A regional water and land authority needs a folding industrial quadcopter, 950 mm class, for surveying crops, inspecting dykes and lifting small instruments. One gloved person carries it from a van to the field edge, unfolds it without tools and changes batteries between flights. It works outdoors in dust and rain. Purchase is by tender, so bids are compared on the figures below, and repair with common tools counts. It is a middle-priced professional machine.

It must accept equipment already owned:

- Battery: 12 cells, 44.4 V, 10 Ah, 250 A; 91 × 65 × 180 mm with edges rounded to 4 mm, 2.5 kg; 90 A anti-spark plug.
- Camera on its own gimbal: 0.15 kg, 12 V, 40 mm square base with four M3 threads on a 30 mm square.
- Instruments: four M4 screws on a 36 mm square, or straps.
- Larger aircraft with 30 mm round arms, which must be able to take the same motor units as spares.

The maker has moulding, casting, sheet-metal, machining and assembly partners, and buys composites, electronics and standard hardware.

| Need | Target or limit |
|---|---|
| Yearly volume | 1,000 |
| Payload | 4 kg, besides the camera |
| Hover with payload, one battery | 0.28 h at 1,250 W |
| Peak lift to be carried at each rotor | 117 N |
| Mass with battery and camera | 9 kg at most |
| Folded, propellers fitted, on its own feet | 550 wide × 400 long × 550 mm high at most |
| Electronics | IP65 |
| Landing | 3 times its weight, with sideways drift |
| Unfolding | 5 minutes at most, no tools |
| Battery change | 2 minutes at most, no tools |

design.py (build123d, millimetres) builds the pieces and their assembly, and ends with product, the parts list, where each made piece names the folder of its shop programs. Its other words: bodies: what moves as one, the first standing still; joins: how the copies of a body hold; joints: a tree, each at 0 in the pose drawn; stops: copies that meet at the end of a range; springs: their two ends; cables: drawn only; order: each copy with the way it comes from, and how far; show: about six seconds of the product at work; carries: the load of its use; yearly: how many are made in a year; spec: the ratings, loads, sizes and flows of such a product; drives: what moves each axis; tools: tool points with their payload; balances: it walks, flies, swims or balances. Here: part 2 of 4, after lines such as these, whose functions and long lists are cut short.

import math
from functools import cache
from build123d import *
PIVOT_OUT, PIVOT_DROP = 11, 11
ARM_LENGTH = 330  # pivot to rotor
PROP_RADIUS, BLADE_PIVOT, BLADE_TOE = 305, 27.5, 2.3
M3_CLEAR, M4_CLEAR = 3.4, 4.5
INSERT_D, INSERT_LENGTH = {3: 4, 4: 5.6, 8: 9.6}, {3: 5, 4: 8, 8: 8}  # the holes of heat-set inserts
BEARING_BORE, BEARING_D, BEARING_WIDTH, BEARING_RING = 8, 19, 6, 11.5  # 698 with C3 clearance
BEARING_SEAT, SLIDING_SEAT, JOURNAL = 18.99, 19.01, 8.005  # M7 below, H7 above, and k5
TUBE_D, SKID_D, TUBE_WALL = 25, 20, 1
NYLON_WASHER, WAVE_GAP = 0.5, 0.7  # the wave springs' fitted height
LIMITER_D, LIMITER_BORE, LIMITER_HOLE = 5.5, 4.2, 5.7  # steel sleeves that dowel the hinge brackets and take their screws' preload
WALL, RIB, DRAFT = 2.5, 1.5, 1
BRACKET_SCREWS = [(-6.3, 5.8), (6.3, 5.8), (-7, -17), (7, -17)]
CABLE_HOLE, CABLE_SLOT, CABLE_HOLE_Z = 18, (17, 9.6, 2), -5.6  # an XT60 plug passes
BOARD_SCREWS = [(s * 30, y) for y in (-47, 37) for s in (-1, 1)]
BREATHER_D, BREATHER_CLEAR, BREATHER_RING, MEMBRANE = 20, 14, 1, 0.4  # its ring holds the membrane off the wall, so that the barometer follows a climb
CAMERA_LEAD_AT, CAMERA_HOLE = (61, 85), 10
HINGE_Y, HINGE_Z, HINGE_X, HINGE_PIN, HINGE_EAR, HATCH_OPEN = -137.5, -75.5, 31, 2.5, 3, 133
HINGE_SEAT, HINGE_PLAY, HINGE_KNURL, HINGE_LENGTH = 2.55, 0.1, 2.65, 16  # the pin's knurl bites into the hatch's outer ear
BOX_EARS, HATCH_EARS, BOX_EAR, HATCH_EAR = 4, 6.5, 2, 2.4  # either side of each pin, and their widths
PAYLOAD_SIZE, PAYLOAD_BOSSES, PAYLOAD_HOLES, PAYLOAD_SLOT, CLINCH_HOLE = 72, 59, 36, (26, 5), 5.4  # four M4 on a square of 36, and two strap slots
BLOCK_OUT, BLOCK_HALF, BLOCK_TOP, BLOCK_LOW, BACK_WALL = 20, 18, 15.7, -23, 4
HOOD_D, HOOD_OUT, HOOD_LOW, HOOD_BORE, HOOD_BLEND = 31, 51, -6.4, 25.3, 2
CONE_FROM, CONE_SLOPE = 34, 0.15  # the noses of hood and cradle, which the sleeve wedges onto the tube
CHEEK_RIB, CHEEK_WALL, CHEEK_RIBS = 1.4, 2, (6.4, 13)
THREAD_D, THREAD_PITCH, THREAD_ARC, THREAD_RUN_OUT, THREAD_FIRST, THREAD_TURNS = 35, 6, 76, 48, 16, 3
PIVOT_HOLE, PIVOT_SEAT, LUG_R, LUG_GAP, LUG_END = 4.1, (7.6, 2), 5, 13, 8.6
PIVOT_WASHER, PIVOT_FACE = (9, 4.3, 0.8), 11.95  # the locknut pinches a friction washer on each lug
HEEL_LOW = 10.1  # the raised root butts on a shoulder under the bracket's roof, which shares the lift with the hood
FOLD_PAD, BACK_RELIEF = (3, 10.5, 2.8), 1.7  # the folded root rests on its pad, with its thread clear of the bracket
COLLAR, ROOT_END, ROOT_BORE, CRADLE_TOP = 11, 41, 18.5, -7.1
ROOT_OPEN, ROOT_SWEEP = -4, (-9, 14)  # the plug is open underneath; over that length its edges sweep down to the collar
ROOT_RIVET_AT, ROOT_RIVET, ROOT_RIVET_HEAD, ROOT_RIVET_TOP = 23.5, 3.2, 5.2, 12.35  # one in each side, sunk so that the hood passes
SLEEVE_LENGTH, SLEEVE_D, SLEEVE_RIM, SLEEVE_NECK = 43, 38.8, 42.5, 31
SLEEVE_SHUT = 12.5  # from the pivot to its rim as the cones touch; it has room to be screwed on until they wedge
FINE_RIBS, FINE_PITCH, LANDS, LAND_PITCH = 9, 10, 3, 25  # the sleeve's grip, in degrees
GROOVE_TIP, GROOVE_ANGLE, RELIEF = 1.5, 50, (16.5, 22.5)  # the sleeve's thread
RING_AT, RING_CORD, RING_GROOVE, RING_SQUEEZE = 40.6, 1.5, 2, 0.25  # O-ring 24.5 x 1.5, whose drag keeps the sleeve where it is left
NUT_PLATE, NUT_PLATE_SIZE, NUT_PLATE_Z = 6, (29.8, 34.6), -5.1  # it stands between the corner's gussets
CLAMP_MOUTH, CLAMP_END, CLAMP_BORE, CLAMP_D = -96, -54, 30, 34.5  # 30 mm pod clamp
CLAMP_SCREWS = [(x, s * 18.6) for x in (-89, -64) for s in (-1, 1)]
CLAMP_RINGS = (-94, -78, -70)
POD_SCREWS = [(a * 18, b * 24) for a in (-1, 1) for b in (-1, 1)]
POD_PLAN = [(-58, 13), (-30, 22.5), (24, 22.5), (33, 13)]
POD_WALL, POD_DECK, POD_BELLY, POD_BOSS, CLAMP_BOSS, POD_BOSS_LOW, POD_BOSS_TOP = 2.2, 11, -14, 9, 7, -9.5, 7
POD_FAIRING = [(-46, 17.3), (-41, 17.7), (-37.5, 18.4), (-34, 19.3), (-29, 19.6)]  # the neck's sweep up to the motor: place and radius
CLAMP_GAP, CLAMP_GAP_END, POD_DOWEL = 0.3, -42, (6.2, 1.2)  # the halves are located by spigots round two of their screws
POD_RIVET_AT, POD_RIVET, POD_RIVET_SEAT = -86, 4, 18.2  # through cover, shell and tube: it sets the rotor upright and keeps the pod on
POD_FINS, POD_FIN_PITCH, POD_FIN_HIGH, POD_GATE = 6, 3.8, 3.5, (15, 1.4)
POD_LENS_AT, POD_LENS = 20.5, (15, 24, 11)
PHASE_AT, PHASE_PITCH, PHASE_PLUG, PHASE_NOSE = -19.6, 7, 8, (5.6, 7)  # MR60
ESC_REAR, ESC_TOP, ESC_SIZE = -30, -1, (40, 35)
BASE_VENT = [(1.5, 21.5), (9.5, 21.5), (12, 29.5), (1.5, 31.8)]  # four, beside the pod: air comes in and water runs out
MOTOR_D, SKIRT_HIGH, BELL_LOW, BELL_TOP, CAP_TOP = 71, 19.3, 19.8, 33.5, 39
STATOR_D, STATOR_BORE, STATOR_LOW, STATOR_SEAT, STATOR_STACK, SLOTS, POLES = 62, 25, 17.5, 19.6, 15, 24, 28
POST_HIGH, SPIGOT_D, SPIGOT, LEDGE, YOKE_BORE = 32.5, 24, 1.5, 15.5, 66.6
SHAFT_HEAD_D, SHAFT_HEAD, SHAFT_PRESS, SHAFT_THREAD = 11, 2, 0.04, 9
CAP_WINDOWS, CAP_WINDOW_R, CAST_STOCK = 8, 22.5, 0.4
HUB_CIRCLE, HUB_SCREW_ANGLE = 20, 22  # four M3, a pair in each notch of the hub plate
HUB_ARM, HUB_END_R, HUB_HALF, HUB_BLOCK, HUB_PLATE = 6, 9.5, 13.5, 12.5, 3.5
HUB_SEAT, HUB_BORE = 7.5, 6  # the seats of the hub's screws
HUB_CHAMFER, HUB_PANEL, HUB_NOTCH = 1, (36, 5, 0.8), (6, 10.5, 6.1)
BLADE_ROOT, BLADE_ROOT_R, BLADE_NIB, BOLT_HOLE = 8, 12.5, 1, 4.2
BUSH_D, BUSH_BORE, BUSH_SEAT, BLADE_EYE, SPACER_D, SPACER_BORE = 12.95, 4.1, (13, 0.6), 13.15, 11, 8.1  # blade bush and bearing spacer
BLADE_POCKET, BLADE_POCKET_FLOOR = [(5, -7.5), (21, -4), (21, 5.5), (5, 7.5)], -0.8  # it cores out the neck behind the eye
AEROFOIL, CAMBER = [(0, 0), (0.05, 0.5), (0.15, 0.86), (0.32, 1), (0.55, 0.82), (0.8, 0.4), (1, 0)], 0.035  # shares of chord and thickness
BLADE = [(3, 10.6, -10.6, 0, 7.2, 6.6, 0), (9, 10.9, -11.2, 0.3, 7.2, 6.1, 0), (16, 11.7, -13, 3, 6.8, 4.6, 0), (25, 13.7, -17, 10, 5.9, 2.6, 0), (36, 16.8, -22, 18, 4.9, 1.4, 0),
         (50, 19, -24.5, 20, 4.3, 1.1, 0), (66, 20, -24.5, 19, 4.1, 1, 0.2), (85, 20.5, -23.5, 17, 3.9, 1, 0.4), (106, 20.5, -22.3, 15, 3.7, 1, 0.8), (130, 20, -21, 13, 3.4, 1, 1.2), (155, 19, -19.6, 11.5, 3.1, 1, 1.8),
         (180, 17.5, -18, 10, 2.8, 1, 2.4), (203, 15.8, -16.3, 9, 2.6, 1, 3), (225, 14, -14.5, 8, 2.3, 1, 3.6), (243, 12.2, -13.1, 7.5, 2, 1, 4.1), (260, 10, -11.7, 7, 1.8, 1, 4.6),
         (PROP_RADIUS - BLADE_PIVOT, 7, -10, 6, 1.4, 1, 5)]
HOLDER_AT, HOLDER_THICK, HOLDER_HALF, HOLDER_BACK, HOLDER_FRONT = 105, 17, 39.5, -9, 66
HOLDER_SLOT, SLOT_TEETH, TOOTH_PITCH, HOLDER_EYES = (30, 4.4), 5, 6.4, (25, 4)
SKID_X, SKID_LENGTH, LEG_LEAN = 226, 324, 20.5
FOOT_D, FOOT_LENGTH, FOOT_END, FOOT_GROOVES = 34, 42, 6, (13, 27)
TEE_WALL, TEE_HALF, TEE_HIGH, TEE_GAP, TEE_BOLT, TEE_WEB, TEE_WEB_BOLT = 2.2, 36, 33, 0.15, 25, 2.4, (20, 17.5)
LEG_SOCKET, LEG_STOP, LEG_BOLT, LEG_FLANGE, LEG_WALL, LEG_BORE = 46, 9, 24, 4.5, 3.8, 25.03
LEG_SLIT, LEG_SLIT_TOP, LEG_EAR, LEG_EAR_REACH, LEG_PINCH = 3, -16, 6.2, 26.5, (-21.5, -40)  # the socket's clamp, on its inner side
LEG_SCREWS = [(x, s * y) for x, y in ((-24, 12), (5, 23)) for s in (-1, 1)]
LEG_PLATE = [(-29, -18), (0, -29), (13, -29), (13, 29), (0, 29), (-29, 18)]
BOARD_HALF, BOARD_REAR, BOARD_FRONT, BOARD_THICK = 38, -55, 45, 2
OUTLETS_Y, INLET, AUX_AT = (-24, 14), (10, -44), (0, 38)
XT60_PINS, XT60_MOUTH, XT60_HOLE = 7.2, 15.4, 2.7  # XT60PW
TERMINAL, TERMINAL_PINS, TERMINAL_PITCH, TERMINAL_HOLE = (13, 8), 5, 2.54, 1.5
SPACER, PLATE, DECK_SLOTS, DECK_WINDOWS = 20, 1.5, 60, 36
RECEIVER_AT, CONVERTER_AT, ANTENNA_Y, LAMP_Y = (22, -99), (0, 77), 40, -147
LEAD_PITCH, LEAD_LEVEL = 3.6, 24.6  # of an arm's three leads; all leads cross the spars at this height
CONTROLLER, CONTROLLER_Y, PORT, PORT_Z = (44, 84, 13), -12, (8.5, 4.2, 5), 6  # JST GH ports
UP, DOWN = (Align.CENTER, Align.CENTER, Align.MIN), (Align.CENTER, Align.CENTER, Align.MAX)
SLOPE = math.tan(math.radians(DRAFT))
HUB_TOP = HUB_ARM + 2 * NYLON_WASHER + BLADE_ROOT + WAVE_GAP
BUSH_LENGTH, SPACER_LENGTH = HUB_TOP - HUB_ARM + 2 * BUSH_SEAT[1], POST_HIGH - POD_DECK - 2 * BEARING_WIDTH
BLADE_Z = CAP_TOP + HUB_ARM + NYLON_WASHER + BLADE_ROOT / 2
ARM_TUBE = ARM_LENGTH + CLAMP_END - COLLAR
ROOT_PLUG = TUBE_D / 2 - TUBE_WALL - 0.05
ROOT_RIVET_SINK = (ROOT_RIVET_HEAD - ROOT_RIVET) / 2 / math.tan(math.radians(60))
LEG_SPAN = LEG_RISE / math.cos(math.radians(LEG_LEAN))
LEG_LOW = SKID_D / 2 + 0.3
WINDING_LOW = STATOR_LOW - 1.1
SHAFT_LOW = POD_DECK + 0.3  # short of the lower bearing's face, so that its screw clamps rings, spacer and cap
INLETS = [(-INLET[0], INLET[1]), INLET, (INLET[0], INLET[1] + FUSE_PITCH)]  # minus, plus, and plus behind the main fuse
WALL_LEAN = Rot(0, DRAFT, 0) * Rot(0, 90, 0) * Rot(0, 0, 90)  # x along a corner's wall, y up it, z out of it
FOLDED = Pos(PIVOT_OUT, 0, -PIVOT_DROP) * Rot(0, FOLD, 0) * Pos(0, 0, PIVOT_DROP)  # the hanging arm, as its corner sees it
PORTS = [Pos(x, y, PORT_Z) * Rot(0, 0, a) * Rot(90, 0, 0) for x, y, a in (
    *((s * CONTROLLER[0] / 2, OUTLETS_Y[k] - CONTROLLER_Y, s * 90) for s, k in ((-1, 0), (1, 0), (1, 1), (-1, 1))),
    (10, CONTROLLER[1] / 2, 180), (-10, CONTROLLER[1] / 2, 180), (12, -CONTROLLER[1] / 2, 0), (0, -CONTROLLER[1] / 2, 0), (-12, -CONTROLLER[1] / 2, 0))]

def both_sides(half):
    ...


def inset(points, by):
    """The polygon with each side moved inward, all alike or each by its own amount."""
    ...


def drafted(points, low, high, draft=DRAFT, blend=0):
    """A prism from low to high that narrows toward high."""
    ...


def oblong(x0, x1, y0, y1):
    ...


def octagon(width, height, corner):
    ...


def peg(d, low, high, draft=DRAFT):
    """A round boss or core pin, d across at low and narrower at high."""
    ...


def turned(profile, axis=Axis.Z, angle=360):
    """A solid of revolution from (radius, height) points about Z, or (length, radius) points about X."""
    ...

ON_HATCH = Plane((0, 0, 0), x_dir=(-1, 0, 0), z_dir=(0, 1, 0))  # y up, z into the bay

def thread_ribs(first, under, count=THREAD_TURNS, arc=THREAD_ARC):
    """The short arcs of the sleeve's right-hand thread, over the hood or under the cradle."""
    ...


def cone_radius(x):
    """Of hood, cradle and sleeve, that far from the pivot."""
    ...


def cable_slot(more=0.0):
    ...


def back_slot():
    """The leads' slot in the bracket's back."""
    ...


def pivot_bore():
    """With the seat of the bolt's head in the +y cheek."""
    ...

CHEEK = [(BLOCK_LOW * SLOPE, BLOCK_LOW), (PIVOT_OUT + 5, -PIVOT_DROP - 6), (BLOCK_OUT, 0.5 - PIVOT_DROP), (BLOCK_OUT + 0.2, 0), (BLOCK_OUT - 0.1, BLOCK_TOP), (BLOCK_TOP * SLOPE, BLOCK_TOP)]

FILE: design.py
@cache
def cheek_pockets():
    """The pockets between the ribs of the bracket's +y cheek."""
    with BuildSketch(Plane.XZ.offset(-BLOCK_HALF)) as web:
        Polygon(*inset(CHEEK, [CHEEK_RIB] * 4 + [CHEEK_RIB + 1.2, CHEEK_RIB]), align=None)
        with Locations((PIVOT_OUT, -PIVOT_DROP)):
            Circle(LUG_R + 0.8, mode=Mode.SUBTRACT)
            Rectangle(50, CHEEK_RIB, mode=Mode.SUBTRACT)
            Rectangle(CHEEK_RIB, PIVOT_DROP + 1, align=(Align.CENTER, Align.MIN), mode=Mode.SUBTRACT)
            Rectangle(CHEEK_RIB, 16, rotation=42, align=(Align.CENTER, Align.MIN), mode=Mode.SUBTRACT)
        with Locations((0, 1)):
            Rectangle(50, CHEEK_RIB, mode=Mode.SUBTRACT)
        with Locations([(x, 1) for x in CHEEK_RIBS]):
            Rectangle(CHEEK_RIB, 20, align=(Align.CENTER, Align.MIN), mode=Mode.SUBTRACT)
    with BuildPart() as p:
        for face in web.sketch.faces():
            if face.area > 8:
                extrude(face, 6.5 if face.center().Z > 1 else BLOCK_HALF - HOOD_BORE / 2 - CHEEK_WALL - 0.2, dir=(0, -1, 0), taper=1)
        Cylinder(HOOD_BORE / 2 + CHEEK_WALL, 60, rotation=(0, 90, 0), mode=Mode.SUBTRACT)
    return p.part


def throat(low=BLOCK_LOW - 1):
    """The room under the hood and between the cheeks, less the shoulder for the root's heel."""
    with BuildPart() as p:
        with BuildSketch(Plane.YZ):
            with BuildLine():
                arc = CenterArc((0, 0), HOOD_BORE / 2, 0, 180)
                Polyline(arc @ 1, (-HOOD_BORE / 2 + low * 0.011, low), (HOOD_BORE / 2 - low * 0.011, low), arc @ 0)
            make_face()
        extrude(amount=HOOD_OUT + 1)
        back, knee = BACK_WALL / math.cos(math.radians(DRAFT)), BLOCK_LOW + BACK_RELIEF
        with BuildSketch(Plane.XZ):
            Polygon((back + knee * SLOPE - (knee - low), low), (HOOD_OUT + 2, low), (HOOD_OUT + 2, BLOCK_TOP), (PIVOT_OUT, BLOCK_TOP), (PIVOT_OUT, HEEL_LOW),
                    (back + HEEL_LOW * SLOPE, HEEL_LOW), (back + knee * SLOPE, knee), align=None)
        extrude(amount=BLOCK_HALF, both=True, mode=Mode.INTERSECT)
    return p.part


@cache
def make_hinge_bracket(drilled=True):
    with BuildPart() as p:
        with BuildSketch(Plane.XZ):
            Polygon(*CHEEK, align=None)
        extrude(amount=BLOCK_HALF, both=True)
        chamfer(p.edges().filter_by(Axis.X).group_by(Axis.Z)[-1], 1.4)
        with BuildPart() as hood:
            add(turned([(BLOCK_OUT - 1, 0), (HOOD_OUT, 0), (HOOD_OUT, cone_radius(HOOD_OUT - PIVOT_OUT)), (PIVOT_OUT + CONE_FROM, HOOD_D / 2),
                        (BLOCK_OUT + HOOD_BLEND, HOOD_D / 2), (BLOCK_OUT - 1, HOOD_D / 2 + HOOD_BLEND + 0.5)], Axis.X))
            with BuildSketch(Plane.XZ):
                Polygon((0, HOOD_LOW - 2.5), (BLOCK_OUT - 1, HOOD_LOW - 2.5), (BLOCK_OUT + HOOD_BLEND, HOOD_LOW - 0.6), (BLOCK_OUT + 3 * HOOD_BLEND, HOOD_LOW), (HOOD_OUT - 6, HOOD_LOW), (HOOD_OUT - 0.3, HOOD_LOW + 2), (HOOD_OUT, 0),
                        (HOOD_OUT - 0.3, BLOCK_TOP), (0, BLOCK_TOP), align=None)
            extrude(amount=20, both=True, mode=Mode.INTERSECT)
        add(thread_ribs(PIVOT_OUT + THREAD_FIRST, False) + thread_ribs(PIVOT_OUT + THREAD_FIRST - THREAD_PITCH, False, 1, THREAD_RUN_OUT))
        add(throat(), mode=Mode.SUBTRACT)
        add([cheek_pockets(), cheek_pockets().mirror(Plane.XZ)], mode=Mode.SUBTRACT)
        add([pivot_bore(), back_slot()], mode=Mode.SUBTRACT)
        if drilled:
            with Locations([WALL_LEAN * Pos(x, y) for x, y in BRACKET_SCREWS]):
                Cylinder(LIMITER_D / 2, BACK_WALL, align=UP, mode=Mode.SUBTRACT)
    return p.part


def make_nut_plate():
    with BuildPart() as p:
        with BuildSketch():
            with Locations((0, NUT_PLATE_Z)):
                RectangleRounded(*NUT_PLATE_SIZE, 3)
            with Locations(BRACKET_SCREWS):
                Circle(2, mode=Mode.SUBTRACT)
            with Locations((0, CABLE_HOLE_Z)):
                add(cable_slot(0.3), mode=Mode.SUBTRACT)
        extrude(amount=NUT_PLATE)
    return p.part


def root_room():
    """The bore of the arm root and the seat of the tube's lower side, which open toward the tip."""
    taper = 0.011 * (ROOT_END - COLLAR)
    low, swept = ROOT_SWEEP[0], COLLAR + ROOT_SWEEP[1]
    with BuildPart() as p:
        add(turned([(COLLAR, 0), (ROOT_END + 1, 0), (ROOT_END + 1, TUBE_D / 2 + 0.05 + taper), (COLLAR, TUBE_D / 2 + 0.05)], Axis.X))
        add(drafted(oblong(-20, 20, -20, ROOT_OPEN), ROOT_END + 1, COLLAR, 0.6).moved(Rot(0, 90, 0) * Rot(0, 0, 90)), mode=Mode.INTERSECT)
        with BuildPart(mode=Mode.SUBTRACT):
            add(turned([(COLLAR, 0), (ROOT_END, 0), (ROOT_END, ROOT_PLUG - taper), (COLLAR, ROOT_PLUG)], Axis.X))
            with BuildSketch(Plane.XZ):
                Polygon((COLLAR, low), (swept, ROOT_OPEN), (COLLAR, ROOT_OPEN), align=None)
            extrude(amount=TUBE_D, both=True, mode=Mode.INTERSECT)
        add(turned([(-1, 0), (ROOT_END + 1, 0), (ROOT_END + 1, ROOT_BORE / 2 + 0.45), (-1, ROOT_BORE / 2)], Axis.X))
    return p.part


def lug_gap():
    """The gap between the lugs, and the pocket that cores out the wall over the fold pad."""
    gap = drafted(oblong(-LUG_GAP / 2, LUG_GAP / 2, -20, 0), -LUG_R - 1, PIVOT_HOLE / 2 + 0.6) + drafted(oblong(-2, 2, -14, -11.3), 0, COLLAR - 2, 1.5)
    return gap.moved(Rot(0, 90, 0) * Rot(0, 0, 90))


@cache
def make_arm_root():
    half = HOOD_BORE / 2 - 0.15
    with BuildPart() as cradle:
        add(turned([(0, 0), (ROOT_END, 0), (ROOT_END, cone_radius(ROOT_END)), (CONE_FROM, HOOD_D / 2), (0, HOOD_D / 2)], Axis.X))
        with Locations((0, 0, CRADLE_TOP)):
            Box(3 * ROOT_END, 2 * half, 20, align=DOWN, mode=Mode.INTERSECT)
    with BuildPart() as p:
        add(turned([(0, 0), (ROOT_END, 0), (ROOT_END, ROOT_PLUG - 0.6), (ROOT_END - 1, ROOT_PLUG), (COLLAR, ROOT_PLUG), (COLLAR, TUBE_D / 2), (0, TUBE_D / 2)], Axis.X))
        add(cradle.part)
        with BuildSketch(Plane.XZ):
            with Locations((0, -PIVOT_DROP)):
                Circle(LUG_R)
            Polygon((0, LUG_R - PIVOT_DROP), (0, -LUG_R - PIVOT_DROP), (LUG_END, -PIVOT_DROP - 1.5), (LUG_END, CRADLE_TOP), align=None)
        extrude(amount=half - 0.05, both=True)
        with BuildPart():
            with Locations((FOLD_PAD[0], 0, 1 - HOOD_D / 2)):
                Box(FOLD_PAD[1] - FOLD_PAD[0], 2 * FOLD_PAD[2], 6, align=(Align.MIN, Align.CENTER, Align.MAX))
            split(bisect_by=Plane(FOLDED.inverse() * WALL_LEAN).offset(BACK_WALL))
        add(lug_gap(), mode=Mode.SUBTRACT)
        with Locations([Pos(0, 0, -PIVOT_DROP) * Rot(a, 0, 0) * Pos(0, 0, PIVOT_FACE) for a in (-90, 90)]):
            Cylinder(LUG_R + 0.3, 2, align=UP, mode=Mode.SUBTRACT)
        for side in (-1, 1):  # cored out behind the pivot
            pocket = drafted([(1.4 - LUG_END, -0.2 - PIVOT_DROP), (-3.8, -1.4 - PIVOT_DROP), (-3.8, CRADLE_TOP - 0.6), (1.4 - LUG_END, CRADLE_TOP - 0.6)], side * (half + 0.5), side * 7.4, 2)
            add(pocket.moved(ON_HATCH.location), mode=Mode.SUBTRACT)
        add(thread_ribs(THREAD_FIRST - THREAD_PITCH / 2, True))
        add(root_room(), mode=Mode.SUBTRACT)
        for x, z, d in ((0, -PIVOT_DROP, PIVOT_HOLE), (ROOT_RIVET_AT, 0, ROOT_RIVET + 0.1)):
            with Locations((x, 0, z)):
                Cylinder(d / 2, 2 * TUBE_D, rotation=(90, 0, 0), mode=Mode.SUBTRACT)
    return p.part


def sleeve_room():
    cone = [(cone_radius(x), x - SLEEVE_SHUT) for x in (CONE_FROM - 1.5, ROOT_END + 2.5)]
    return turned([(0, -1), (THREAD_D / 2 + 1.5, -1), (HOOD_D / 2 + 0.5, 1.8), *cone, (TUBE_D / 2 + 0.15, RING_AT - 1.8),
                   (TUBE_D / 2 + 0.15, SLEEVE_LENGTH + 1), (0, SLEEVE_LENGTH + 1)])


RING_FLOOR = TUBE_D / 2 + RING_CORD - RING_SQUEEZE
GROOVE_R, GROOVE_START = THREAD_D / 2 + 0.1, THREAD_FIRST - SLEEVE_SHUT - 1.5 * THREAD_PITCH


def sleeve_groove():
    """The turns of the sleeve's right-hand thread."""
    depth = 2.6
    flare = GROOVE_TIP / 2 + depth * math.tan(math.radians(GROOVE_ANGLE / 2))
    section = Face(Wire.make_polygon([(GROOVE_R - depth, 0, -flare), (GROOVE_R, 0, -GROOVE_TIP / 2), (GROOVE_R, 0, GROOVE_TIP / 2), (GROOVE_R - depth, 0, flare)]))
    turn = Solid.sweep(section, Wire([Edge.make_helix(THREAD_PITCH, THREAD_PITCH / 2, GROOVE_R)]), is_frenet=True)
    return [turn.moved(Pos(0, 0, GROOVE_START + k * THREAD_PITCH / 2) * Rot(0, 0, 180 * k)) for k in range(-1, 8)]


@cache
def make_lock_sleeve(threaded=True):
    r = SLEEVE_D / 2
    with BuildPart() as p:
        add(turned([(0, 0), (SLEEVE_RIM / 2, 0), (SLEEVE_RIM / 2 - 0.1, 2.2), (r + 0.3, 2.8), (r - 0.1, SLEEVE_NECK + 3), (HOOD_D / 2 + 1.2, SLEEVE_LENGTH - 1.6),
                    (HOOD_D / 2 + 1.1, SLEEVE_LENGTH), (0, SLEEVE_LENGTH)]))
        grip = drafted(oblong(r - 1.5, r + 1.35, -1.05, 1.05), 2, SLEEVE_NECK + 2.5, 0.7)
        for quarter in (90, 270):  # two fields of fine ribs, with broad lands between
            add([grip.rotate(Axis.Z, quarter + (k - FINE_RIBS // 2) * FINE_PITCH) for k in range(FINE_RIBS)])
            add([drafted(oblong(r - 1.5, r + 1.35, -2.6, 2.6), 2, SLEEVE_NECK + 2.5, 0.7).rotate(Axis.Z, quarter + 90 + (k - LANDS // 2) * LAND_PITCH) for k in range(LANDS)])
        add(sleeve_room(), mode=Mode.SUBTRACT)
        if threaded:  # the thread is cut after moulding, into a relief groove
            with Locations((0, 0, RELIEF[0])):
                Cylinder(GROOVE_R + 0.1, RELIEF[1] - RELIEF[0], align=UP, mode=Mode.SUBTRACT)
            with Locations((0, 0, RING_AT)):
                Cylinder(RING_FLOOR, RING_GROOVE, mode=Mode.SUBTRACT)
            for turn in sleeve_groove():
                add(turn, mode=Mode.SUBTRACT)
    return p.part


def tube(d, length, holes):
    """A roll-wrapped carbon tube along z, with cross holes (height, diameter, direction)."""
    with BuildPart() as p:
        add(ring(d, d - 2 * TUBE_WALL, length))
        for z, size, way in holes:
            with Locations((0, 0, z)):
                Cylinder(size / 2, 2 * d, rotation=(90, 0, 0) if way == "y" else (0, 90, 0), mode=Mode.SUBTRACT)
    return p.part


def make_arm_tube():
    """Its three rivet holes are drilled in one jig; x points to the arm's underside."""
    with BuildPart() as p:
        add(tube(TUBE_D, ARM_TUBE, [(ROOT_RIVET_AT - COLLAR, ROOT_RIVET + 0.1, "y")]))
        with Locations([Pos(0, 0, ROOT_RIVET_AT - COLLAR) * Rot(a, 0, 0) * Pos(0, 0, ROOT_RIVET_TOP) for a in (-90, 90)]):
            add(turned([(0, -ROOT_RIVET_SINK), (ROOT_RIVET / 2, -ROOT_RIVET_SINK), (ROOT_RIVET_HEAD / 2, 0), (ROOT_RIVET_HEAD / 2, 1), (0, 1)]), mode=Mode.SUBTRACT)
        with Locations((0, 0, ARM_LENGTH + POD_RIVET_AT - COLLAR)):
            Cylinder((POD_RIVET + 0.1) / 2, TUBE_D, rotation=(0, 90, 0), align=UP, mode=Mode.SUBTRACT)
    return p.part


# ================================================================ motor pod
def make_reducing_shell():
    with BuildPart() as p:
        add(turned([(CLAMP_MOUTH - 2, TUBE_D / 2 + 0.5), (CLAMP_MOUTH - 1.5, TUBE_D / 2 + 0.03), (CLAMP_END, TUBE_D / 2 + 0.03), (CLAMP_END, CLAMP_BORE / 2), (CLAMP_MOUTH - 0.1, CLAMP_BORE / 2),
                    (CLAMP_MOUTH - 0.4, CLAMP_BORE / 2 + 1.2), (CLAMP_MOUTH - 2, CLAMP_BORE / 2 + 1.2)], Axis.X))
        add(drafted(oblong(CLAMP_MOUTH - 1.95, CLAMP_END - 0.3, -20, 20), 0.4, 20, 0.7), mode=Mode.INTERSECT)
        with Locations((POD_RIVET_AT, 0)):
            Cylinder((POD_RIVET + 0.1) / 2, CLAMP_BORE, align=UP, mode=Mode.SUBTRACT)
    return p.part


POD_OUTLINE = [*((x, -y) for x, y in POD_PLAN), *reversed(POD_PLAN)]


def pod_room(high):
    """The inside of a pod half on +z: the clamp's bore, the lead's channel and the controller's room."""
    with BuildPart() as p:
        add(drafted(inset(POD_OUTLINE, POD_WALL), -1, high - POD_WALL, 4, blend=4))
        with Locations(POD_SCREWS):
            add(peg(POD_BOSS - 0.3, high, -1, 2), mode=Mode.SUBTRACT)
        add(turned([(CLAMP_MOUTH - 1, 0), (CLAMP_END + 12, 0), (CLAMP_END + 11, TUBE_D / 2 - 3), (CLAMP_END + 0.4, TUBE_D / 2 - 0.5), (CLAMP_END, CLAMP_BORE / 2),
                    (CLAMP_MOUTH + 0.6, CLAMP_BORE / 2), (CLAMP_MOUTH - 1, CLAMP_BORE / 2 + 0.9)], Axis.X))
    return p.part


def pod_half(high, long_boss, short_boss, neck=None):
    """What housing and cover have in common, built on +z from their joint face."""
    r = CLAMP_D / 2
    with BuildPart() as p:
        add(drafted(POD_OUTLINE, 0, high, 4, blend=5))
        chamfer(p.edges().group_by(Axis.Z)[-1], 1.2)
        rings = [q for x in CLAMP_RINGS for q in ((x - 1.4, r), (x - 0.7, r + 0.9), (x + 0.7, r + 0.9), (x + 1.4, r))]
        add(turned([(CLAMP_MOUTH, 0), (CLAMP_MOUTH, r), *rings, (CLAMP_END + 1.5, r), (CLAMP_END + 17, high - 1.5), (CLAMP_END + 17, 0)], Axis.X))
        if neck:
            add(neck)
        with Locations(POD_SCREWS):
            add(peg(POD_BOSS, 0, long_boss, 2))
        with Locations(CLAMP_SCREWS):
            add(peg(CLAMP_BOSS, 0, short_boss, 2))
        add(drafted(oblong(CLAMP_MOUTH + 0.05, 60, -40, 40), 0, 30, 1.2), mode=Mode.INTERSECT)
        add(pod_room(high), mode=Mode.SUBTRACT)
        with Locations(POD_SCREWS):
            add(peg(M3_CLEAR + 0.4, high, 0), mode=Mode.SUBTRACT)
    return p.part


def phase_slot(width):
    with BuildSketch() as s:
        with Locations((PHASE_AT, 0)):
            SlotCenterToCenter(2 * PHASE_PITCH, width, rotation=90)
    return s.sketch


def fairing(wall):
    """The housing's neck where it sweeps up to the motor, or the room a wall inside it."""
    (start, r), rim = (CLAMP_END + 1.5 + wall, CLAMP_D / 2 - wall), MOTOR_D / 2 + 0.3 + wall
    with BuildPart() as p:
        with BuildSketch():
            with BuildLine():
                sweep_up = Spline((start, r), *((x, radius - wall) for x, radius in POD_FAIRING), tangents=((1, 0), (1, 0)))
                Polyline(sweep_up @ 1, (POD_FAIRING[-1][0] + 1, 0), (start - wall / 2, 0), sweep_up @ 0)
            make_face()
        revolve(axis=Axis.X)
        add(turned([(0, POD_DECK - wall), (rim, POD_DECK - wall), (rim + 0.6, POD_DECK - wall + 12), (0, POD_DECK - wall + 12)]), mode=Mode.SUBTRACT)
    return p.part


def dowel_seats():
    return [peg(POD_DOWEL[0] + 0.1, 0, POD_DOWEL[1] + 0.3, 5).moved(Pos(x, y)) for x, y in POD_SCREWS if x * y > 0]


@cache
def make_pod_housing():
    with BuildPart() as p:
        add(pod_half(POD_DECK, POD_DECK, POD_BOSS_TOP, fairing(0)))
        add([fairing(POD_WALL), *dowel_seats()], mode=Mode.SUBTRACT)
        with Locations((CLAMP_GAP_END, 0, 0)):  # the gap that lets the clamp squeeze
            Box(60, 60, 2 * CLAMP_GAP, align=(Align.MAX, Align.CENTER, Align.CENTER), mode=Mode.SUBTRACT)
        with Locations(CLAMP_SCREWS):
            add(peg(M3_CLEAR + 0.3, POD_BOSS_TOP, 0), mode=Mode.SUBTRACT)
            with Locations((0, 0, POD_BOSS_TOP)):
                add(peg(6.6, 12, 0, 1.5), mode=Mode.SUBTRACT)
        Cylinder(SPIGOT_D / 2 + 0.1, 40, mode=Mode.SUBTRACT)
        extrude(phase_slot(PHASE_PLUG + 2.2), POD_DECK, mode=Mode.SUBTRACT)
    return p.part


def lens_outline(more=0.0):
    return inset([(x + POD_LENS_AT, y) for x, y in octagon(*POD_LENS[:2], 4)], -more)


@cache
def make_pod_cover(drilled=True):
    """Built belly up."""
    with BuildPart() as p:
        add(pod_half(-POD_BELLY, -POD_BOSS_LOW, -POD_BOSS_LOW))
        with Locations([(x, y, -POD_BOSS_LOW) for x, y in POD_SCREWS]):
            add(peg(6.4, 6, 0, 2), mode=Mode.SUBTRACT)
        with GridLocations(0, POD_FIN_PITCH, 1, POD_FINS):
            add(drafted(oblong(-35, POD_LENS_AT - 10, -0.95, 0.95), -POD_BELLY - 0.5, -POD_BELLY + POD_FIN_HIGH, 4))
        add(drafted(lens_outline(0.25), -POD_BELLY - POD_WALL - 0.5, -POD_BELLY + 0.5, 3), mode=Mode.SUBTRACT)
        with Locations([(x, y) for x, y in POD_SCREWS if x * y < 0]):
            add(peg(POD_DOWEL[0], 0, -POD_DOWEL[1], 5))
            add(peg(M3_CLEAR + 0.1, -POD_DOWEL[1], 0, 4), mode=Mode.SUBTRACT)
        floor, (length, width) = -POD_BELLY - POD_WALL, ESC_SIZE
        for side in (-1, 1):  # the nest that sets the speed controller under the motor's plug
            for x0, x1, y0, y1 in ((ESC_REAR - 2.4, ESC_REAR, 8, 12), (ESC_REAR + length, ESC_REAR + length + 2.4, 13.5, 16.5), (-10, -7, width / 2, width / 2 + 3), (5, 8, width / 2, width / 2 + 3)):
                add(drafted(oblong(x0, x1, *sorted((side * y0, side * y1))), floor + 0.5, floor - 2, 6))
        with Locations((POD_PLAN[-1][0] + 0.1, 0)):  # the gate is cut off this land
            Box(1, *POD_GATE, align=(Align.MAX, Align.CENTER, Align.MIN))
        with Locations((POD_RIVET_AT, 0)):
            add(peg(2 * POD_RIVET + 1.6, CLAMP_BORE / 2 + 0.3, POD_RIVET_SEAT, 5))
            if drilled:
                Cylinder((POD_RIVET + 0.1) / 2, POD_RIVET_SEAT, align=UP, mode=Mode.SUBTRACT)
        if drilled:
            with Locations(CLAMP_SCREWS):
                Cylinder(1.5, -POD_BOSS_LOW, align=UP, mode=Mode.SUBTRACT)
    return p.part


def make_pod_lens():
    floor = -POD_BELLY - POD_WALL
    with BuildPart() as p:
        add(drafted(lens_outline(1.2), floor - 1.2, floor, 3))
        add(drafted(lens_outline(), floor, floor + POD_LENS[2], 12))
        add(drafted(lens_outline(-1.3), floor - 1.2, floor + POD_LENS[2] - 1.5, 12), mode=Mode.SUBTRACT)
    return p.part


def motor_base_profile(stock=0.0):
    """(radius, height) of the motor base. With stock: the casting, whose seats are drafted and then turned."""
    r, seat, post, lip, low = MOTOR_D / 2, BEARING_SEAT / 2, STATOR_BORE / 2 - 0.02, BEARING_D / 2 - 1.3, POD_DECK - SPIGOT
    lower, upper, sliding = POD_DECK + BEARING_WIDTH, POST_HIGH - BEARING_WIDTH - WAVE_GAP, SLIDING_SEAT / 2
    outside = [(r - 2.5, POD_DECK), (r - 0.12, POD_DECK + 2), (r, SKIRT_HIGH), (r - 1.5, SKIRT_HIGH), (r - 1.8, LEDGE), (26.3, LEDGE), (26, POD_DECK + 2.2), (post + 1.9, POD_DECK + 2.2)]
    if stock:
        return [(seat - stock, low), (SPIGOT_D / 2 + stock, low), (SPIGOT_D / 2 + stock + 0.1, POD_DECK), *outside, (post + 1.6, STATOR_SEAT + stock), (post + stock + 0.4, STATOR_SEAT + stock),
                (post + stock, POST_HIGH), (seat - stock, POST_HIGH), (seat - stock - 0.3, upper + stock), (lip + 0.2, upper + stock), (lip, (upper + lower) / 2),
                (lip + 0.2, lower - stock), (seat - stock - 0.35, lower - stock)]
    return [(seat + 0.4, low), (SPIGOT_D / 2 - 0.3, low), (SPIGOT_D / 2, low + 0.3), (SPIGOT_D / 2, POD_DECK), *outside, (post + 1.6, STATOR_SEAT), (post, STATOR_SEAT),
            (post, POST_HIGH - 0.5), (post - 0.5, POST_HIGH), (sliding + 0.4, POST_HIGH), (sliding, POST_HIGH - 0.4), (sliding, upper), (lip + 0.2, upper), (lip, (upper + lower) / 2),
            (lip + 0.2, lower), (seat, lower), (seat, low + 0.4)]


def base_vents():
    vents = [drafted(BASE_VENT, LEDGE + 0.5, POD_DECK - 0.5, 3, blend=1.5).rotate(Axis.Z, a) for a in (0, 180)]
    return vents + [vent.mirror(Plane.YZ) for vent in vents]


@cache
def make_motor_base(stock=0.0):
    with BuildPart() as p:
        with BuildSketch(Plane.XZ):
            Polygon(*motor_base_profile(stock), align=None)
        revolve()
        extrude(phase_slot(PHASE_PLUG + 0.4), LEDGE, mode=Mode.SUBTRACT)
        add(base_vents(), mode=Mode.SUBTRACT)
        if not stock:
            with Locations(POD_SCREWS):
                Cylinder(1.5, LEDGE, align=UP, mode=Mode.SUBTRACT)
    return p.part


CAP_SPIGOT, CAP_WEB = BELL_TOP - 1.8, (BELL_TOP + 1.1, BELL_TOP + 3.2)
HUB_SCREWS = [(a * HUB_CIRCLE / 2 * math.sin(math.radians(HUB_SCREW_ANGLE)), b * HUB_CIRCLE / 2 * math.cos(math.radians(HUB_SCREW_ANGLE))) for a in (-1, 1) for b in (-1, 1)]
CAP_SCREWS = [(y, x) for x, y in HUB_SCREWS]


@cache
def make_rotor_cap(stock=0.0):
    """With stock: the casting, before its spigot, nose, bore and the hub's seat are turned."""
    r, spigot, bore, nose = MOTOR_D / 2, YOKE_BORE / 2 - 0.03, BEARING_BORE / 2, BEARING_RING / 2 - 0.25
    low, high = CAP_WEB
    seats = [(HUB_HALF + 2 - stock, CAP_TOP + stock), (bore - stock - 0.4, CAP_TOP + stock), (bore - stock, POST_HIGH - stock)] if stock else [(bore + 0.3, CAP_TOP), (bore, CAP_TOP - 0.3), (bore, POST_HIGH)]
    with BuildPart() as p:
        with BuildSketch(Plane.XZ):
            Polygon(*seats, (nose, POST_HIGH - stock), (nose + 0.3, POST_HIGH + 0.8), (HUB_HALF + 0.3, POST_HIGH + 0.8), (HUB_HALF + 1, low), (spigot - 2, low), (spigot - 1.7, CAP_SPIGOT),
                    (spigot + stock, CAP_SPIGOT), (spigot + stock * 1.3, BELL_TOP), (r, BELL_TOP), (r - 0.1, BELL_TOP + 1.3), (r - 2.5, high), (HUB_HALF + 2, CAP_TOP), align=None)
        revolve()
        with BuildSketch(Plane.XY.offset(CAP_TOP)):  # cooling windows
            with PolarLocations(CAP_WINDOW_R, CAP_WINDOWS):
                SlotOverall(11, 7)
        extrude(amount=low - CAP_TOP, taper=2, mode=Mode.SUBTRACT)
        if not stock:
            with Locations(CAP_SCREWS):
                Cylinder(1.5, 2 * CAP_TOP, mode=Mode.SUBTRACT)
    return p.part

def make_motor_shaft():
    r, press, top = JOURNAL / 2, (BEARING_BORE + SHAFT_PRESS) / 2, CAP_TOP + SHAFT_HEAD
    with BuildPart() as p:
        with BuildSketch(Plane.XZ):
            Polygon((2.5, SHAFT_LOW), (r - 0.3, SHAFT_LOW), (r, SHAFT_LOW + 0.3), (r, POST_HIGH), (press, POST_HIGH + 0.3), (press, CAP_TOP),
                    (SHAFT_HEAD_D / 2 - 0.02, CAP_TOP), (SHAFT_HEAD_D / 2 - 0.02, top - 0.4), (SHAFT_HEAD_D / 2 - 0.42, top), (0, top),
                    (0, SHAFT_LOW + SHAFT_THREAD + 4), (2.1, SHAFT_LOW + SHAFT_THREAD + 2.7), (2.1, SHAFT_LOW + SHAFT_THREAD), (2.5, SHAFT_LOW + SHAFT_THREAD), align=None)
        revolve()
    return p.part


def make_bearing_spacer():
    return ring(SPACER_D, SPACER_BORE, SPACER_LENGTH)


def make_blade_bush():
    return ring(BUSH_D, BUSH_BORE, BUSH_LENGTH)


def hub_outline():
    with BuildSketch() as s:
        SlotCenterToCenter(2 * BLADE_PIVOT, 2 * HUB_END_R)
        Polygon(*both_sides([(HUB_BLOCK - 1.5, -HUB_HALF), (HUB_BLOCK + 5.5, 1 - HUB_END_R), (HUB_BLOCK + 5.5, HUB_END_R - 1), (HUB_BLOCK - 1.5, HUB_HALF)]), align=None)
        fillet([v for v in s.vertices() if abs(v.X) < BLADE_PIVOT - 1], 6)
    return s.sketch


def make_hub():
    with BuildPart() as p:
        extrude(hub_outline(), HUB_TOP)
        with Locations([(s * (HUB_BLOCK + 20), 0, HUB_ARM) for s in (-1, 1)]):
            Box(40, 40, HUB_TOP, align=UP, mode=Mode.SUBTRACT)
        with Locations([(x, y, HUB_TOP) for x, y in HUB_SCREWS]):
            CounterBoreHole(M3_CLEAR / 2, HUB_BORE / 2, HUB_TOP - HUB_SEAT)
        with GridLocations(2 * BLADE_PIVOT, 0, 2, 1):
            Cylinder(2, 2 * HUB_TOP, mode=Mode.SUBTRACT)
            with Locations((0, 0, HUB_ARM)):
                Cylinder(BUSH_SEAT[0] / 2, BUSH_SEAT[1], align=DOWN, mode=Mode.SUBTRACT)
        Cylinder(SHAFT_HEAD_D / 2, SHAFT_HEAD + 0.5, align=UP, mode=Mode.SUBTRACT)
    return p.part


def make_hub_plate():
    with BuildPart() as p:
        with BuildSketch() as s:
            SlotCenterToCenter(2 * BLADE_PIVOT, 2 * HUB_END_R)
            floor, mouth, waist = HUB_NOTCH
            with PolarLocations(0, 2):  # the hub's screws pass through these notches
                Polygon(*both_sides([(floor, waist), (mouth, HUB_END_R), (mouth, HUB_END_R + 1)]), align=None, mode=Mode.SUBTRACT)
            fillet([v for v in s.vertices() if abs(v.X) < BLADE_PIVOT - 1], 6)
        extrude(amount=HUB_PLATE)
        chamfer(p.edges().group_by(Axis.Z)[-1], HUB_CHAMFER)
        with BuildSketch(Plane.XY.offset(HUB_PLATE)):
            SlotOverall(*HUB_PANEL[:2])
        extrude(amount=-HUB_PANEL[2], mode=Mode.SUBTRACT)
        with GridLocations(2 * BLADE_PIVOT, 0, 2, 1):
            Cylinder(BOLT_HOLE / 2, 2 * HUB_PLATE, mode=Mode.SUBTRACT)
            Cylinder(BUSH_SEAT[0] / 2, BUSH_SEAT[1], align=UP, mode=Mode.SUBTRACT)
    return p.part


def blade_line(station, side):
    """The upper (1), lower (-1) or mean (0) line of a blade section, from the leading edge back."""
    x, lead, trail, pitch, thick, land, droop = station
    camber = CAMBER * (lead - trail) * min(pitch / 6, 1)
    return [Vector(x, y := lead + (trail - lead) * u, y * math.tan(math.radians(pitch)) - droop + 4 * camber * u * (1 - u) + side * (land + (thick - land) * f) / 2) for u, f in AEROFOIL]


def blade_curve(points):
    return Edge.make_spline(points, parameters=[u for u, _ in AEROFOIL])


@cache
def make_blade_ccw(cored=True):
    sections = []
    for station in BLADE:
        upper, lower = blade_line(station, 1), blade_line(station, -1)
        sections.append(Face(Wire([blade_curve(upper), Edge.make_line(upper[-1], lower[-1]), blade_curve(lower), Edge.make_line(lower[0], upper[0])])))
    with BuildPart() as p:
        loft(sections)
        r, high = BLADE_EYE / 2, BLADE_ROOT / 2
        add(turned([(0, -high), (BLADE_ROOT_R - 0.1, -high), (BLADE_ROOT_R, 0), (BLADE_ROOT_R - 0.1, high), (0, high)]))
        with Locations((-BLADE_ROOT_R, 0)):  # the gate is cut off this nib, clear of the loaded ring
            Box(2 * BLADE_NIB, 3.5, 4.5)
        add(turned([(0, -high), (r + 0.4, -high), (r, 0.4 - high), (r, high - 0.4), (r + 0.4, high), (0, high)]), mode=Mode.SUBTRACT)
        if cored:
            with BuildSketch(Plane.XY.offset(BLADE_POCKET_FLOOR)) as s:
                Polygon(*BLADE_POCKET, align=None)
                Circle(HUB_END_R, mode=Mode.SUBTRACT)
                fillet(s.vertices(), 1)
            extrude(amount=-high, taper=-3, mode=Mode.SUBTRACT)
    return p.part


def make_blade_cw(cored=True):
    with BuildPart() as p:
        add(make_blade_ccw(cored).mirror(Plane.XZ))
    return p.part


def make_blade_holder():
    """x across the arm, y along the rotor's axis."""
    span = ARM_LENGTH - HOLDER_AT - HOLDER_THICK / 2
    slot_x, slot_y, grip = BLADE_PIVOT - span * math.sin(math.radians(BLADE_TOE)), BLADE_Z - 3.5, TUBE_D / 2 - 0.5
    with BuildPart() as p:
        with BuildSketch() as s:
            Polygon(*both_sides([(HOLDER_HALF - 8, HOLDER_BACK), (HOLDER_HALF, HOLDER_BACK + 8), (HOLDER_HALF, HOLDER_FRONT)]), align=None)
            fillet(s.vertices().group_by(Axis.Y)[-1], 10)
            Circle(grip, mode=Mode.SUBTRACT)
            Polygon(*both_sides([(grip + 0.5, HOLDER_BACK - 1), (grip - 1.8, HOLDER_BACK + 2), (grip - 1.8, 0)]), align=None, mode=Mode.SUBTRACT)
            with PolarLocations(grip, 5, 18, 180):
                Circle(1.8, mode=Mode.SUBTRACT)
            with Locations(both_sides([HOLDER_EYES])):
                Circle(2.2, mode=Mode.SUBTRACT)
            with Locations((-slot_x, slot_y), (slot_x, slot_y)):
                Rectangle(*HOLDER_SLOT, mode=Mode.SUBTRACT)
                with GridLocations(TOOTH_PITCH, HOLDER_SLOT[1] - 0.2, SLOT_TEETH, 2):
                    Circle(1.6, mode=Mode.SUBTRACT)
            for side in (-1, 1):  # lips through which the blades swing out
                Polygon(*((side * x, slot_y + side * y) for x, y in ((slot_x + 14, -2), (HOLDER_HALF + 0.2, -0.15), (HOLDER_HALF + 0.2, 0.15), (slot_x + 14, 2))), align=None, mode=Mode.SUBTRACT)
        extrude(amount=HOLDER_THICK)
    return p.part


# ================================================================ landing gear
def make_leg_tube():
    return tube(TUBE_D, LEG_SPAN - LEG_STOP - LEG_LOW, [(TEE_BOLT - LEG_LOW, M3_CLEAR, "x"), (LEG_SPAN - LEG_BOLT - LEG_LOW, M3_CLEAR, "y")])


def make_skid_tube():
    return tube(SKID_D, SKID_LENGTH, [(SKID_LENGTH / 2, M3_CLEAR, "x")])


TEE_BOLTS = [(0, TEE_BOLT, TUBE_D / 2 + TEE_WALL + 0.3), (0, 0, SKID_D / 2 + TEE_WALL + 0.3), *((s * TEE_WEB_BOLT[0], TEE_WEB_BOLT[1], TEE_WEB + 1.1) for s in (-1, 1))]


def tee_bores():
    r = TUBE_D / 2
    leg = turned([(0, 2), (SKID_D / 2 - 1, 2), (r - TUBE_WALL, LEG_LOW - 0.1), (r, LEG_LOW), (r, TEE_HIGH + 1), (0, TEE_HIGH + 1)])
    return [Solid.make_cylinder(SKID_D / 2, 2 * TEE_HALF + 2, Plane((-TEE_HALF - 1, 0, 0), z_dir=(1, 0, 0))), leg.rotate(Axis.X, -90)]


@cache
def make_tee_half():
    """x along the skid, y up the leg, z out of the joint face."""
    skid, leg = SKID_D / 2 + TEE_WALL, TUBE_D / 2 + TEE_WALL
    with BuildPart() as p:
        Cylinder(skid, 2 * TEE_HALF + 2, rotation=(0, 90, 0))
        add(turned([(0, 0), (skid - 1, 0), (leg, LEG_LOW - 2), (leg, TEE_HIGH + 1), (0, TEE_HIGH + 1)]).rotate(Axis.X, -90))
        add(drafted(both_sides([(TEE_HALF - 0.5, 0), (TEE_HALF - 0.5, skid + 1), (leg + 1.5, TEE_HIGH - 0.5)]), 0, TEE_WEB, 2))
        for x, y, high in TEE_BOLTS:
            with Locations((x, y)):
                add(peg(7 + high / 20, 0, high, 1.5))
        add(drafted(oblong(-TEE_HALF, TEE_HALF, -20, TEE_HIGH), TEE_GAP, 20), mode=Mode.INTERSECT)
        add(tee_bores(), mode=Mode.SUBTRACT)
        with Locations([(x, y) for x, y, _ in TEE_BOLTS]):
            Cylinder(M3_CLEAR / 2, 40, mode=Mode.SUBTRACT)
    return p.part


LEG_FLAT = Rot(0, LEG_LEAN, 0)  # the body's underside as the leg sees it
LEG_PAD = TUBE_D / 2 + LEG_WALL + 0.7


def leg_bore(bored):
    """Moulded with draft and a little stock, then bored parallel."""
    r = LEG_BORE / 2
    top, mouth = (r, r) if bored else (r - 0.48, r - 0.04)
    return turned([(0, 10), (r + 0.7, 10), (r + 0.3, 2.5 - LEG_STOP), (r - 1.8, 2.5 - LEG_STOP), (r - 1.9, -LEG_STOP), (top, -LEG_STOP), (mouth, 0.6 - LEG_SOCKET + mouth - r), (r + 1.6, -LEG_SOCKET - 1), (0, -LEG_SOCKET - 1)])


@cache
def make_leg_socket(machined=True):
    """z up the leg, from where its axis meets the body."""
    outer = TUBE_D / 2 + LEG_WALL
    with BuildPart() as p:
        add(peg(2 * outer + 1.2, 12, -LEG_SOCKET, 0.8))
        add(drafted(oblong(-3.8, 3.8, -LEG_PAD - 0.4, LEG_PAD + 0.4), 12, -LEG_BOLT - 6, 0.6))
        for side in (-1, 1):  # the clamp's ears, which run up to the flange as its gussets
            add(drafted(oblong(-LEG_EAR_REACH - 0.5, -TUBE_D / 2, *sorted((side * (LEG_SLIT / 2 - 0.3), side * (LEG_EAR + 0.5)))), 12, -LEG_SOCKET, 0.55))
        with BuildPart():
            add(drafted(LEG_PLATE, 12, -16, 1.5, blend=4))
            split(bisect_by=Plane(LEG_FLAT).offset(-LEG_FLANGE))
        split(bisect_by=Plane(LEG_FLAT), keep=Keep.BOTTOM)
        add(leg_bore(machined), mode=Mode.SUBTRACT)
        add(drafted(oblong(-LEG_EAR_REACH - 2, 0, -LEG_SLIT / 2 - 0.3, LEG_SLIT / 2 + 0.3), -LEG_SOCKET, LEG_SLIT_TOP, 0.55), mode=Mode.SUBTRACT)
        if machined:
            with Locations([LEG_FLAT * Pos(x, y) for x, y in LEG_SCREWS]):
                Cylinder(M4_CLEAR / 2, LEG_FLANGE, align=DOWN, mode=Mode.SUBTRACT)
            for (x, z), d in (((0, -LEG_BOLT), M3_CLEAR), (LEG_PINCH, M4_CLEAR)):
                with Locations((x, 0, z)):
                    Cylinder(d / 2, 40, rotation=(90, 0, 0), mode=Mode.SUBTRACT)
    return p.part


def make_foot():
    r = FOOT_D / 2
    with BuildPart() as p:
        with BuildSketch(Plane.XZ) as s:
            Polygon((0, 0), (r, 0), (r, FOOT_LENGTH - 9), (SKID_D / 2 + 2.5, FOOT_LENGTH), (SKID_D / 2 + 0.6, FOOT_LENGTH), (SKID_D / 2 - 0.2, FOOT_LENGTH - 1), (SKID_D / 2 - 0.2, FOOT_END), (0, FOOT_END), align=None)
            fillet([v for v in s.vertices() if v.X == r], 6)
            with Locations([(r, z) for z in FOOT_GROOVES]):
                Circle(0.9, mode=Mode.SUBTRACT)
        revolve()
    return p.part


# ================================================================ boards and plates
def make_distribution_board():
    with BuildPart() as p:
        with BuildSketch():
            with Locations((0, (BOARD_REAR + BOARD_FRONT) / 2)):
                Rectangle(2 * BOARD_HALF, BOARD_FRONT - BOARD_REAR)
            with Locations(BOARD_SCREWS):
                Circle(1.6, mode=Mode.SUBTRACT)
            with Locations([(0, y) for y in OUTLETS_Y]):
                with GridLocations(2 * (BOARD_HALF - XT60_MOUTH), XT60_PINS, 2, 2):
                    Circle(XT60_HOLE / 2, mode=Mode.SUBTRACT)
            with Locations(INLETS):
                with GridLocations(TERMINAL_PITCH, TERMINAL_PITCH, TERMINAL_PINS, TERMINAL_PINS):
                    Circle(TERMINAL_HOLE / 2, mode=Mode.SUBTRACT)
        extrude(amount=BOARD_THICK)
    return p.part


def make_deck():
    with BuildPart() as p:
        with BuildSketch():
            with Locations((0, (BOARD_REAR + BOARD_FRONT) / 2)):
                RectangleRounded(2 * BOARD_HALF, BOARD_FRONT - BOARD_REAR, 6)
                with GridLocations(DECK_SLOTS, 0, 2, 1):
                    SlotOverall(56, 7, rotation=90, mode=Mode.SUBTRACT)
                with GridLocations(0, DECK_WINDOWS, 1, 2):
                    RectangleRounded(26, 24, 4, mode=Mode.SUBTRACT)
            with Locations(BOARD_SCREWS):
                Circle(M3_CLEAR / 2, mode=Mode.SUBTRACT)
        extrude(amount=PLATE)
    return p.part


def make_antenna_plate():
    with BuildPart() as p:
        with BuildSketch() as s:
            with Locations((0, BOARD_SCREWS[2][1])):
                SlotCenterToCenter(2 * BOARD_SCREWS[3][0], 12)
            with Locations((0, ANTENNA_Y)):
                Circle(20)
            fillet([v for v in s.vertices() if 15 < abs(v.X) < 21 and abs(v.Y - ANTENNA_Y) > 1], 3)
            with Locations(BOARD_SCREWS[2:]):
                Circle(M3_CLEAR / 2, mode=Mode.SUBTRACT)
        extrude(amount=PLATE)
    return p.part


# ================================================================ bought parts
def ring(d, bore, high):
    with BuildPart() as p:
        Cylinder(d / 2, high, align=UP)
        Cylinder(bore / 2, high, align=UP, mode=Mode.SUBTRACT)
    return p.part


def screw(d, length, head, key, high):
    with BuildPart() as p:
        add(turned([(0, -length), (0.39 * d, -length), (d / 2, 0.12 * d - length), (d / 2, 0), *head, (0, high)]))
        with BuildSketch(Plane.XY.offset(high)):
            RegularPolygon(key / 2, 6, major_radius=False)
        extrude(amount=-0.55 * high, mode=Mode.SUBTRACT)
    return p.part


def make_button_screw(d, length):  # ISO 7380
    r, high = 0.95 * d, 0.55 * d
    return screw(d, length, [(r, 0), (r, 0.15 * high), (0.9 * r, 0.4 * high), (0.42 * r, high)], {3: 2, 4: 2.5, 5: 3}[d], high)


def make_cap_screw(d, length):  # ISO 4762
    r, key = {3: (2.75, 2.5), 4: (3.5, 3)}[d]
    return screw(d, length, [(r, 0), (r, d - 0.3), (r - 0.25, d)], key, d)


def make_tapping_screw(length):
    with BuildPart() as p:
        add(turned([(0, -length), (0.3, -length), (1.45, 2.3 - length), (1.45, 0), (2.75, 0), (2.75, 1.4), (1.8, 2.4), (0, 2.4)]))
    return p.part


def make_locknut(d):  # ISO 10511
    flats = {3: 5.5, 4: 7}[d]
    with BuildPart() as p:
        with BuildSketch():
            RegularPolygon(flats / 2, 6, major_radius=False)
        extrude(amount=0.8 * d)
        add(peg(0.94 * flats, 0.8 * d, d + 1, 15))
        Cylinder(d / 2, d + 1, align=UP, mode=Mode.SUBTRACT)
    return p.part


def make_insert(d):
    with BuildPart() as p:
        Cylinder(INSERT_D[d] / 2, INSERT_LENGTH[d], align=DOWN)
        Cylinder(d / 2, INSERT_LENGTH[d], align=DOWN, mode=Mode.SUBTRACT)
    return p.part


def make_pin(d, length):  # ISO 2338
    with BuildPart() as p:
        Cylinder(d / 2, length, align=UP)
        chamfer(p.edges().filter_by(GeomType.CIRCLE), d / 10)
    return p.part


def make_rivet(d, head, grip):
    """A blind rivet as set: its head on z = 0, and its tail swollen behind the grip."""
    r, bulb = d / 2, 0.72 * d
    with BuildPart() as p:
        add(turned([(0, head[0][1]), (0, -grip - 0.8 * d), (r, -grip - 0.8 * d), (bulb, -grip - 0.4 * d), (bulb, -grip), (r, -grip), *reversed(head)]))
        with Locations((0, 0, head[0][1])):
            Cylinder(0.3 * d, grip / 2 + head[0][1], align=DOWN, mode=Mode.SUBTRACT)
    return p.part


def make_root_rivet():
    bore = ROOT_BORE / 2 + 0.45 * (ROOT_RIVET_AT + 1) / (ROOT_END + 2)
    return make_rivet(ROOT_RIVET, [(ROOT_RIVET_HEAD / 2, 0), (ROOT_RIVET / 2, -ROOT_RIVET_SINK)], ROOT_RIVET_TOP - math.sqrt(bore ** 2 - (0.72 * ROOT_RIVET) ** 2))


def make_pod_rivet():  # ISO 15983
    bore = TUBE_D / 2 - TUBE_WALL
    return make_rivet(POD_RIVET, [(0.45 * POD_RIVET, 1.3), (POD_RIVET, 0.4), (POD_RIVET, 0), (POD_RIVET / 2, 0)], POD_RIVET_SEAT - math.sqrt(bore ** 2 - (0.72 * POD_RIVET) ** 2))


def make_clinch_nut():
    with BuildPart() as p:
        add(turned([(2, -0.9), (CLINCH_HOLE / 2, -0.9), (CLINCH_HOLE / 2, 0), (3.95, 0), (3.95, 2), (2, 2)]))
    return p.part


def make_hatch_pin():
    with BuildPart() as p:
        add(make_pin(HINGE_PIN, HINGE_LENGTH))
        with BuildSketch(Plane.XY.offset(HINGE_LENGTH / 2 + HATCH_EARS)):
            with PolarLocations(HINGE_KNURL / 2 - 0.2, 8):
                RegularPolygon(0.2, 4)
        extrude(amount=HATCH_EAR / 2, both=True)
    return p.part


def make_spacer(length):
    with BuildPart() as p:
        with BuildSketch():
            RegularPolygon(2.75, 6, major_radius=False)
        extrude(amount=length)
        Cylinder(1.5, 6, align=DOWN)
        with Locations((0, 0, length)):
            Cylinder(1.5, 7, align=DOWN, mode=Mode.SUBTRACT)
    return p.part


def make_sleeve_ring():
    with BuildPart() as p:
        Torus(RING_FLOOR - RING_CORD / 2, RING_CORD / 2)
    return p.part


def make_grommet():
    with BuildPart() as p:
        extrude(cable_slot(0.25), -BACK_WALL)
        extrude(cable_slot(1.2), 1.2)
        with BuildSketch(Plane.XY.offset(-BACK_WALL)):
            Circle(CABLE_HOLE / 2 - 0.2)
            Rectangle(CABLE_HOLE, CABLE_SLOT[1] + 3, mode=Mode.INTERSECT)
        extrude(amount=-1.5)
        for x, d in ((-LEAD_PITCH, 3.2), (0, 2.1), (LEAD_PITCH, 3.2)):
            with Locations((x, 0)):
                Cylinder(d / 2, 4 * BACK_WALL, mode=Mode.SUBTRACT)
    return p.part


def make_camera_grommet():
    neck, lip = CAMERA_HOLE / 2 + 0.25, CAMERA_HOLE / 2 + 1.2
    with BuildPart() as p:
        add(turned([(0, -1.2), (lip, -1.2), (lip, 0), (neck, 0), (neck, WALL), (lip, WALL), (neck, WALL + 1.2), (0, WALL + 1.2)]))
        with GridLocations(0, LEAD_PITCH, 1, 2):
            Cylinder(1.4, 4 * WALL, mode=Mode.SUBTRACT)
    return p.part


def make_breather():
    with BuildPart() as p:
        Cylinder(BREATHER_D / 2, BREATHER_RING + MEMBRANE, align=DOWN)
        Cylinder(BREATHER_CLEAR / 2, BREATHER_RING, align=DOWN, mode=Mode.SUBTRACT)
    return p.part


def make_phase_grommet():
    with BuildPart() as p:
        for more, low, high in ((1.6, -1, 1), (0.8, 0, POD_WALL), (1.8, POD_WALL, 1)):
            extrude(phase_slot(PHASE_PLUG + more).moved(Pos(0, 0, POD_DECK + low)), high)
        extrude(phase_slot(PHASE_PLUG - 2.2), STATOR_LOW, mode=Mode.SUBTRACT)
    return p.part


def make_phase_plug():
    """It floats in its grommet, and enters the speed controller as the motor is set down."""
    waist = POD_DECK - 1, POD_DECK + POD_WALL + 1
    with BuildPart() as p:
        for width, low, high in ((PHASE_NOSE[0] + 0.03, ESC_TOP - PHASE_NOSE[1], ESC_TOP), (PHASE_PLUG, ESC_TOP, waist[0]), (PHASE_PLUG - 2, *waist), (PHASE_PLUG, waist[1], waist[1] + 1)):
            extrude(phase_slot(width).moved(Pos(0, 0, low)), high - low)
        chamfer(p.edges().group_by(Axis.Z)[0], 0.8)
        with Locations((PHASE_AT, 0, WINDING_LOW)):  # solder cups, with the windings' tails in them
            with GridLocations(0, PHASE_PITCH, 1, 3):
                Cylinder(2, 2, align=DOWN)
    return p.part


def make_stator():
    with BuildPart() as p:
        with BuildSketch(Plane.XY.offset(STATOR_LOW)):
            Circle(16.5)
            Circle(STATOR_BORE / 2, mode=Mode.SUBTRACT)
            with PolarLocations(STATOR_D / 2 - 0.2, SLOTS):
                Rectangle(15, 2.4, align=(Align.MAX, Align.CENTER))
                Rectangle(1.4, 6, align=(Align.MAX, Align.CENTER))
        extrude(amount=STATOR_STACK)
        Cylinder(STATOR_BORE / 2 + 2.1, STATOR_SEAT, align=UP, mode=Mode.SUBTRACT)
        add(turned([(17, WINDING_LOW), (28.5, WINDING_LOW), (28.5, STATOR_LOW + STATOR_STACK + 1.3), (17, STATOR_LOW + STATOR_STACK + 1.3)]))  # windings
    return p.part


def make_magnet_ring():
    with BuildPart() as p:
        add(turned([(YOKE_BORE / 2, BELL_LOW), (MOTOR_D / 2, BELL_LOW), (MOTOR_D / 2, BELL_TOP - 2), (MOTOR_D / 2 - 0.5, BELL_TOP - 1.5), (MOTOR_D / 2, BELL_TOP - 1),
                    (MOTOR_D / 2, BELL_TOP), (YOKE_BORE / 2, BELL_TOP)]))
        with BuildSketch(Plane.XY.offset(STATOR_LOW)):
            with PolarLocations(STATOR_D / 2 + 0.3, POLES):
                Rectangle(2.05, 5.6, align=(Align.MIN, Align.CENTER))
        extrude(amount=STATOR_STACK - 1)
    return p.part


def make_speed_controller():
    floor = POD_BELLY + POD_WALL
    with BuildPart() as p:
        with Locations((ESC_REAR, 0, floor)):
            Box(*ESC_SIZE, ESC_TOP - floor, align=(Align.MIN, Align.CENTER, Align.MIN))
        extrude(phase_slot(PHASE_NOSE[0]).moved(Pos(0, 0, ESC_TOP)), -PHASE_NOSE[1] - 0.3, mode=Mode.SUBTRACT)  # the motor's socket
        with Locations((POD_LENS_AT - 3, 0, ESC_TOP - 4)):
            Box(18, 22, 4, align=UP)
        with Locations((POD_LENS_AT, 0, ESC_TOP - 4)):  # navigation light
            Cylinder(3, 3, align=DOWN)
    return p.part


def block(width, length, high, edge=2):
    with BuildPart() as p:
        with BuildSketch():
            RectangleRounded(width, length, edge)
        extrude(amount=high)
        chamfer(p.edges().group_by(Axis.Z)[-1], edge / 3)
    return p.part


def port_room():
    with BuildPart() as p:
        Box(*PORT, align=DOWN)
        with Locations((0, PORT[1] / 2, 0)):  # keyway
            Box(3, 1.6, PORT[2], align=DOWN)
    return p.part


def make_flight_controller():
    with BuildPart() as p:
        add(block(*CONTROLLER, 4))
        with Locations(PORTS):
            add(port_room(), mode=Mode.SUBTRACT)
    return p.part


def make_signal_plug():
    with BuildPart() as p:
        Box(PORT[0] + 0.03, *PORT[1:], align=DOWN)
        Box(PORT[0] + 1, PORT[1], 2.5, align=UP)
        with Locations((0, PORT[1] / 2, 2.5)):
            Box(3, 1.6, PORT[2], align=DOWN)
    return p.part
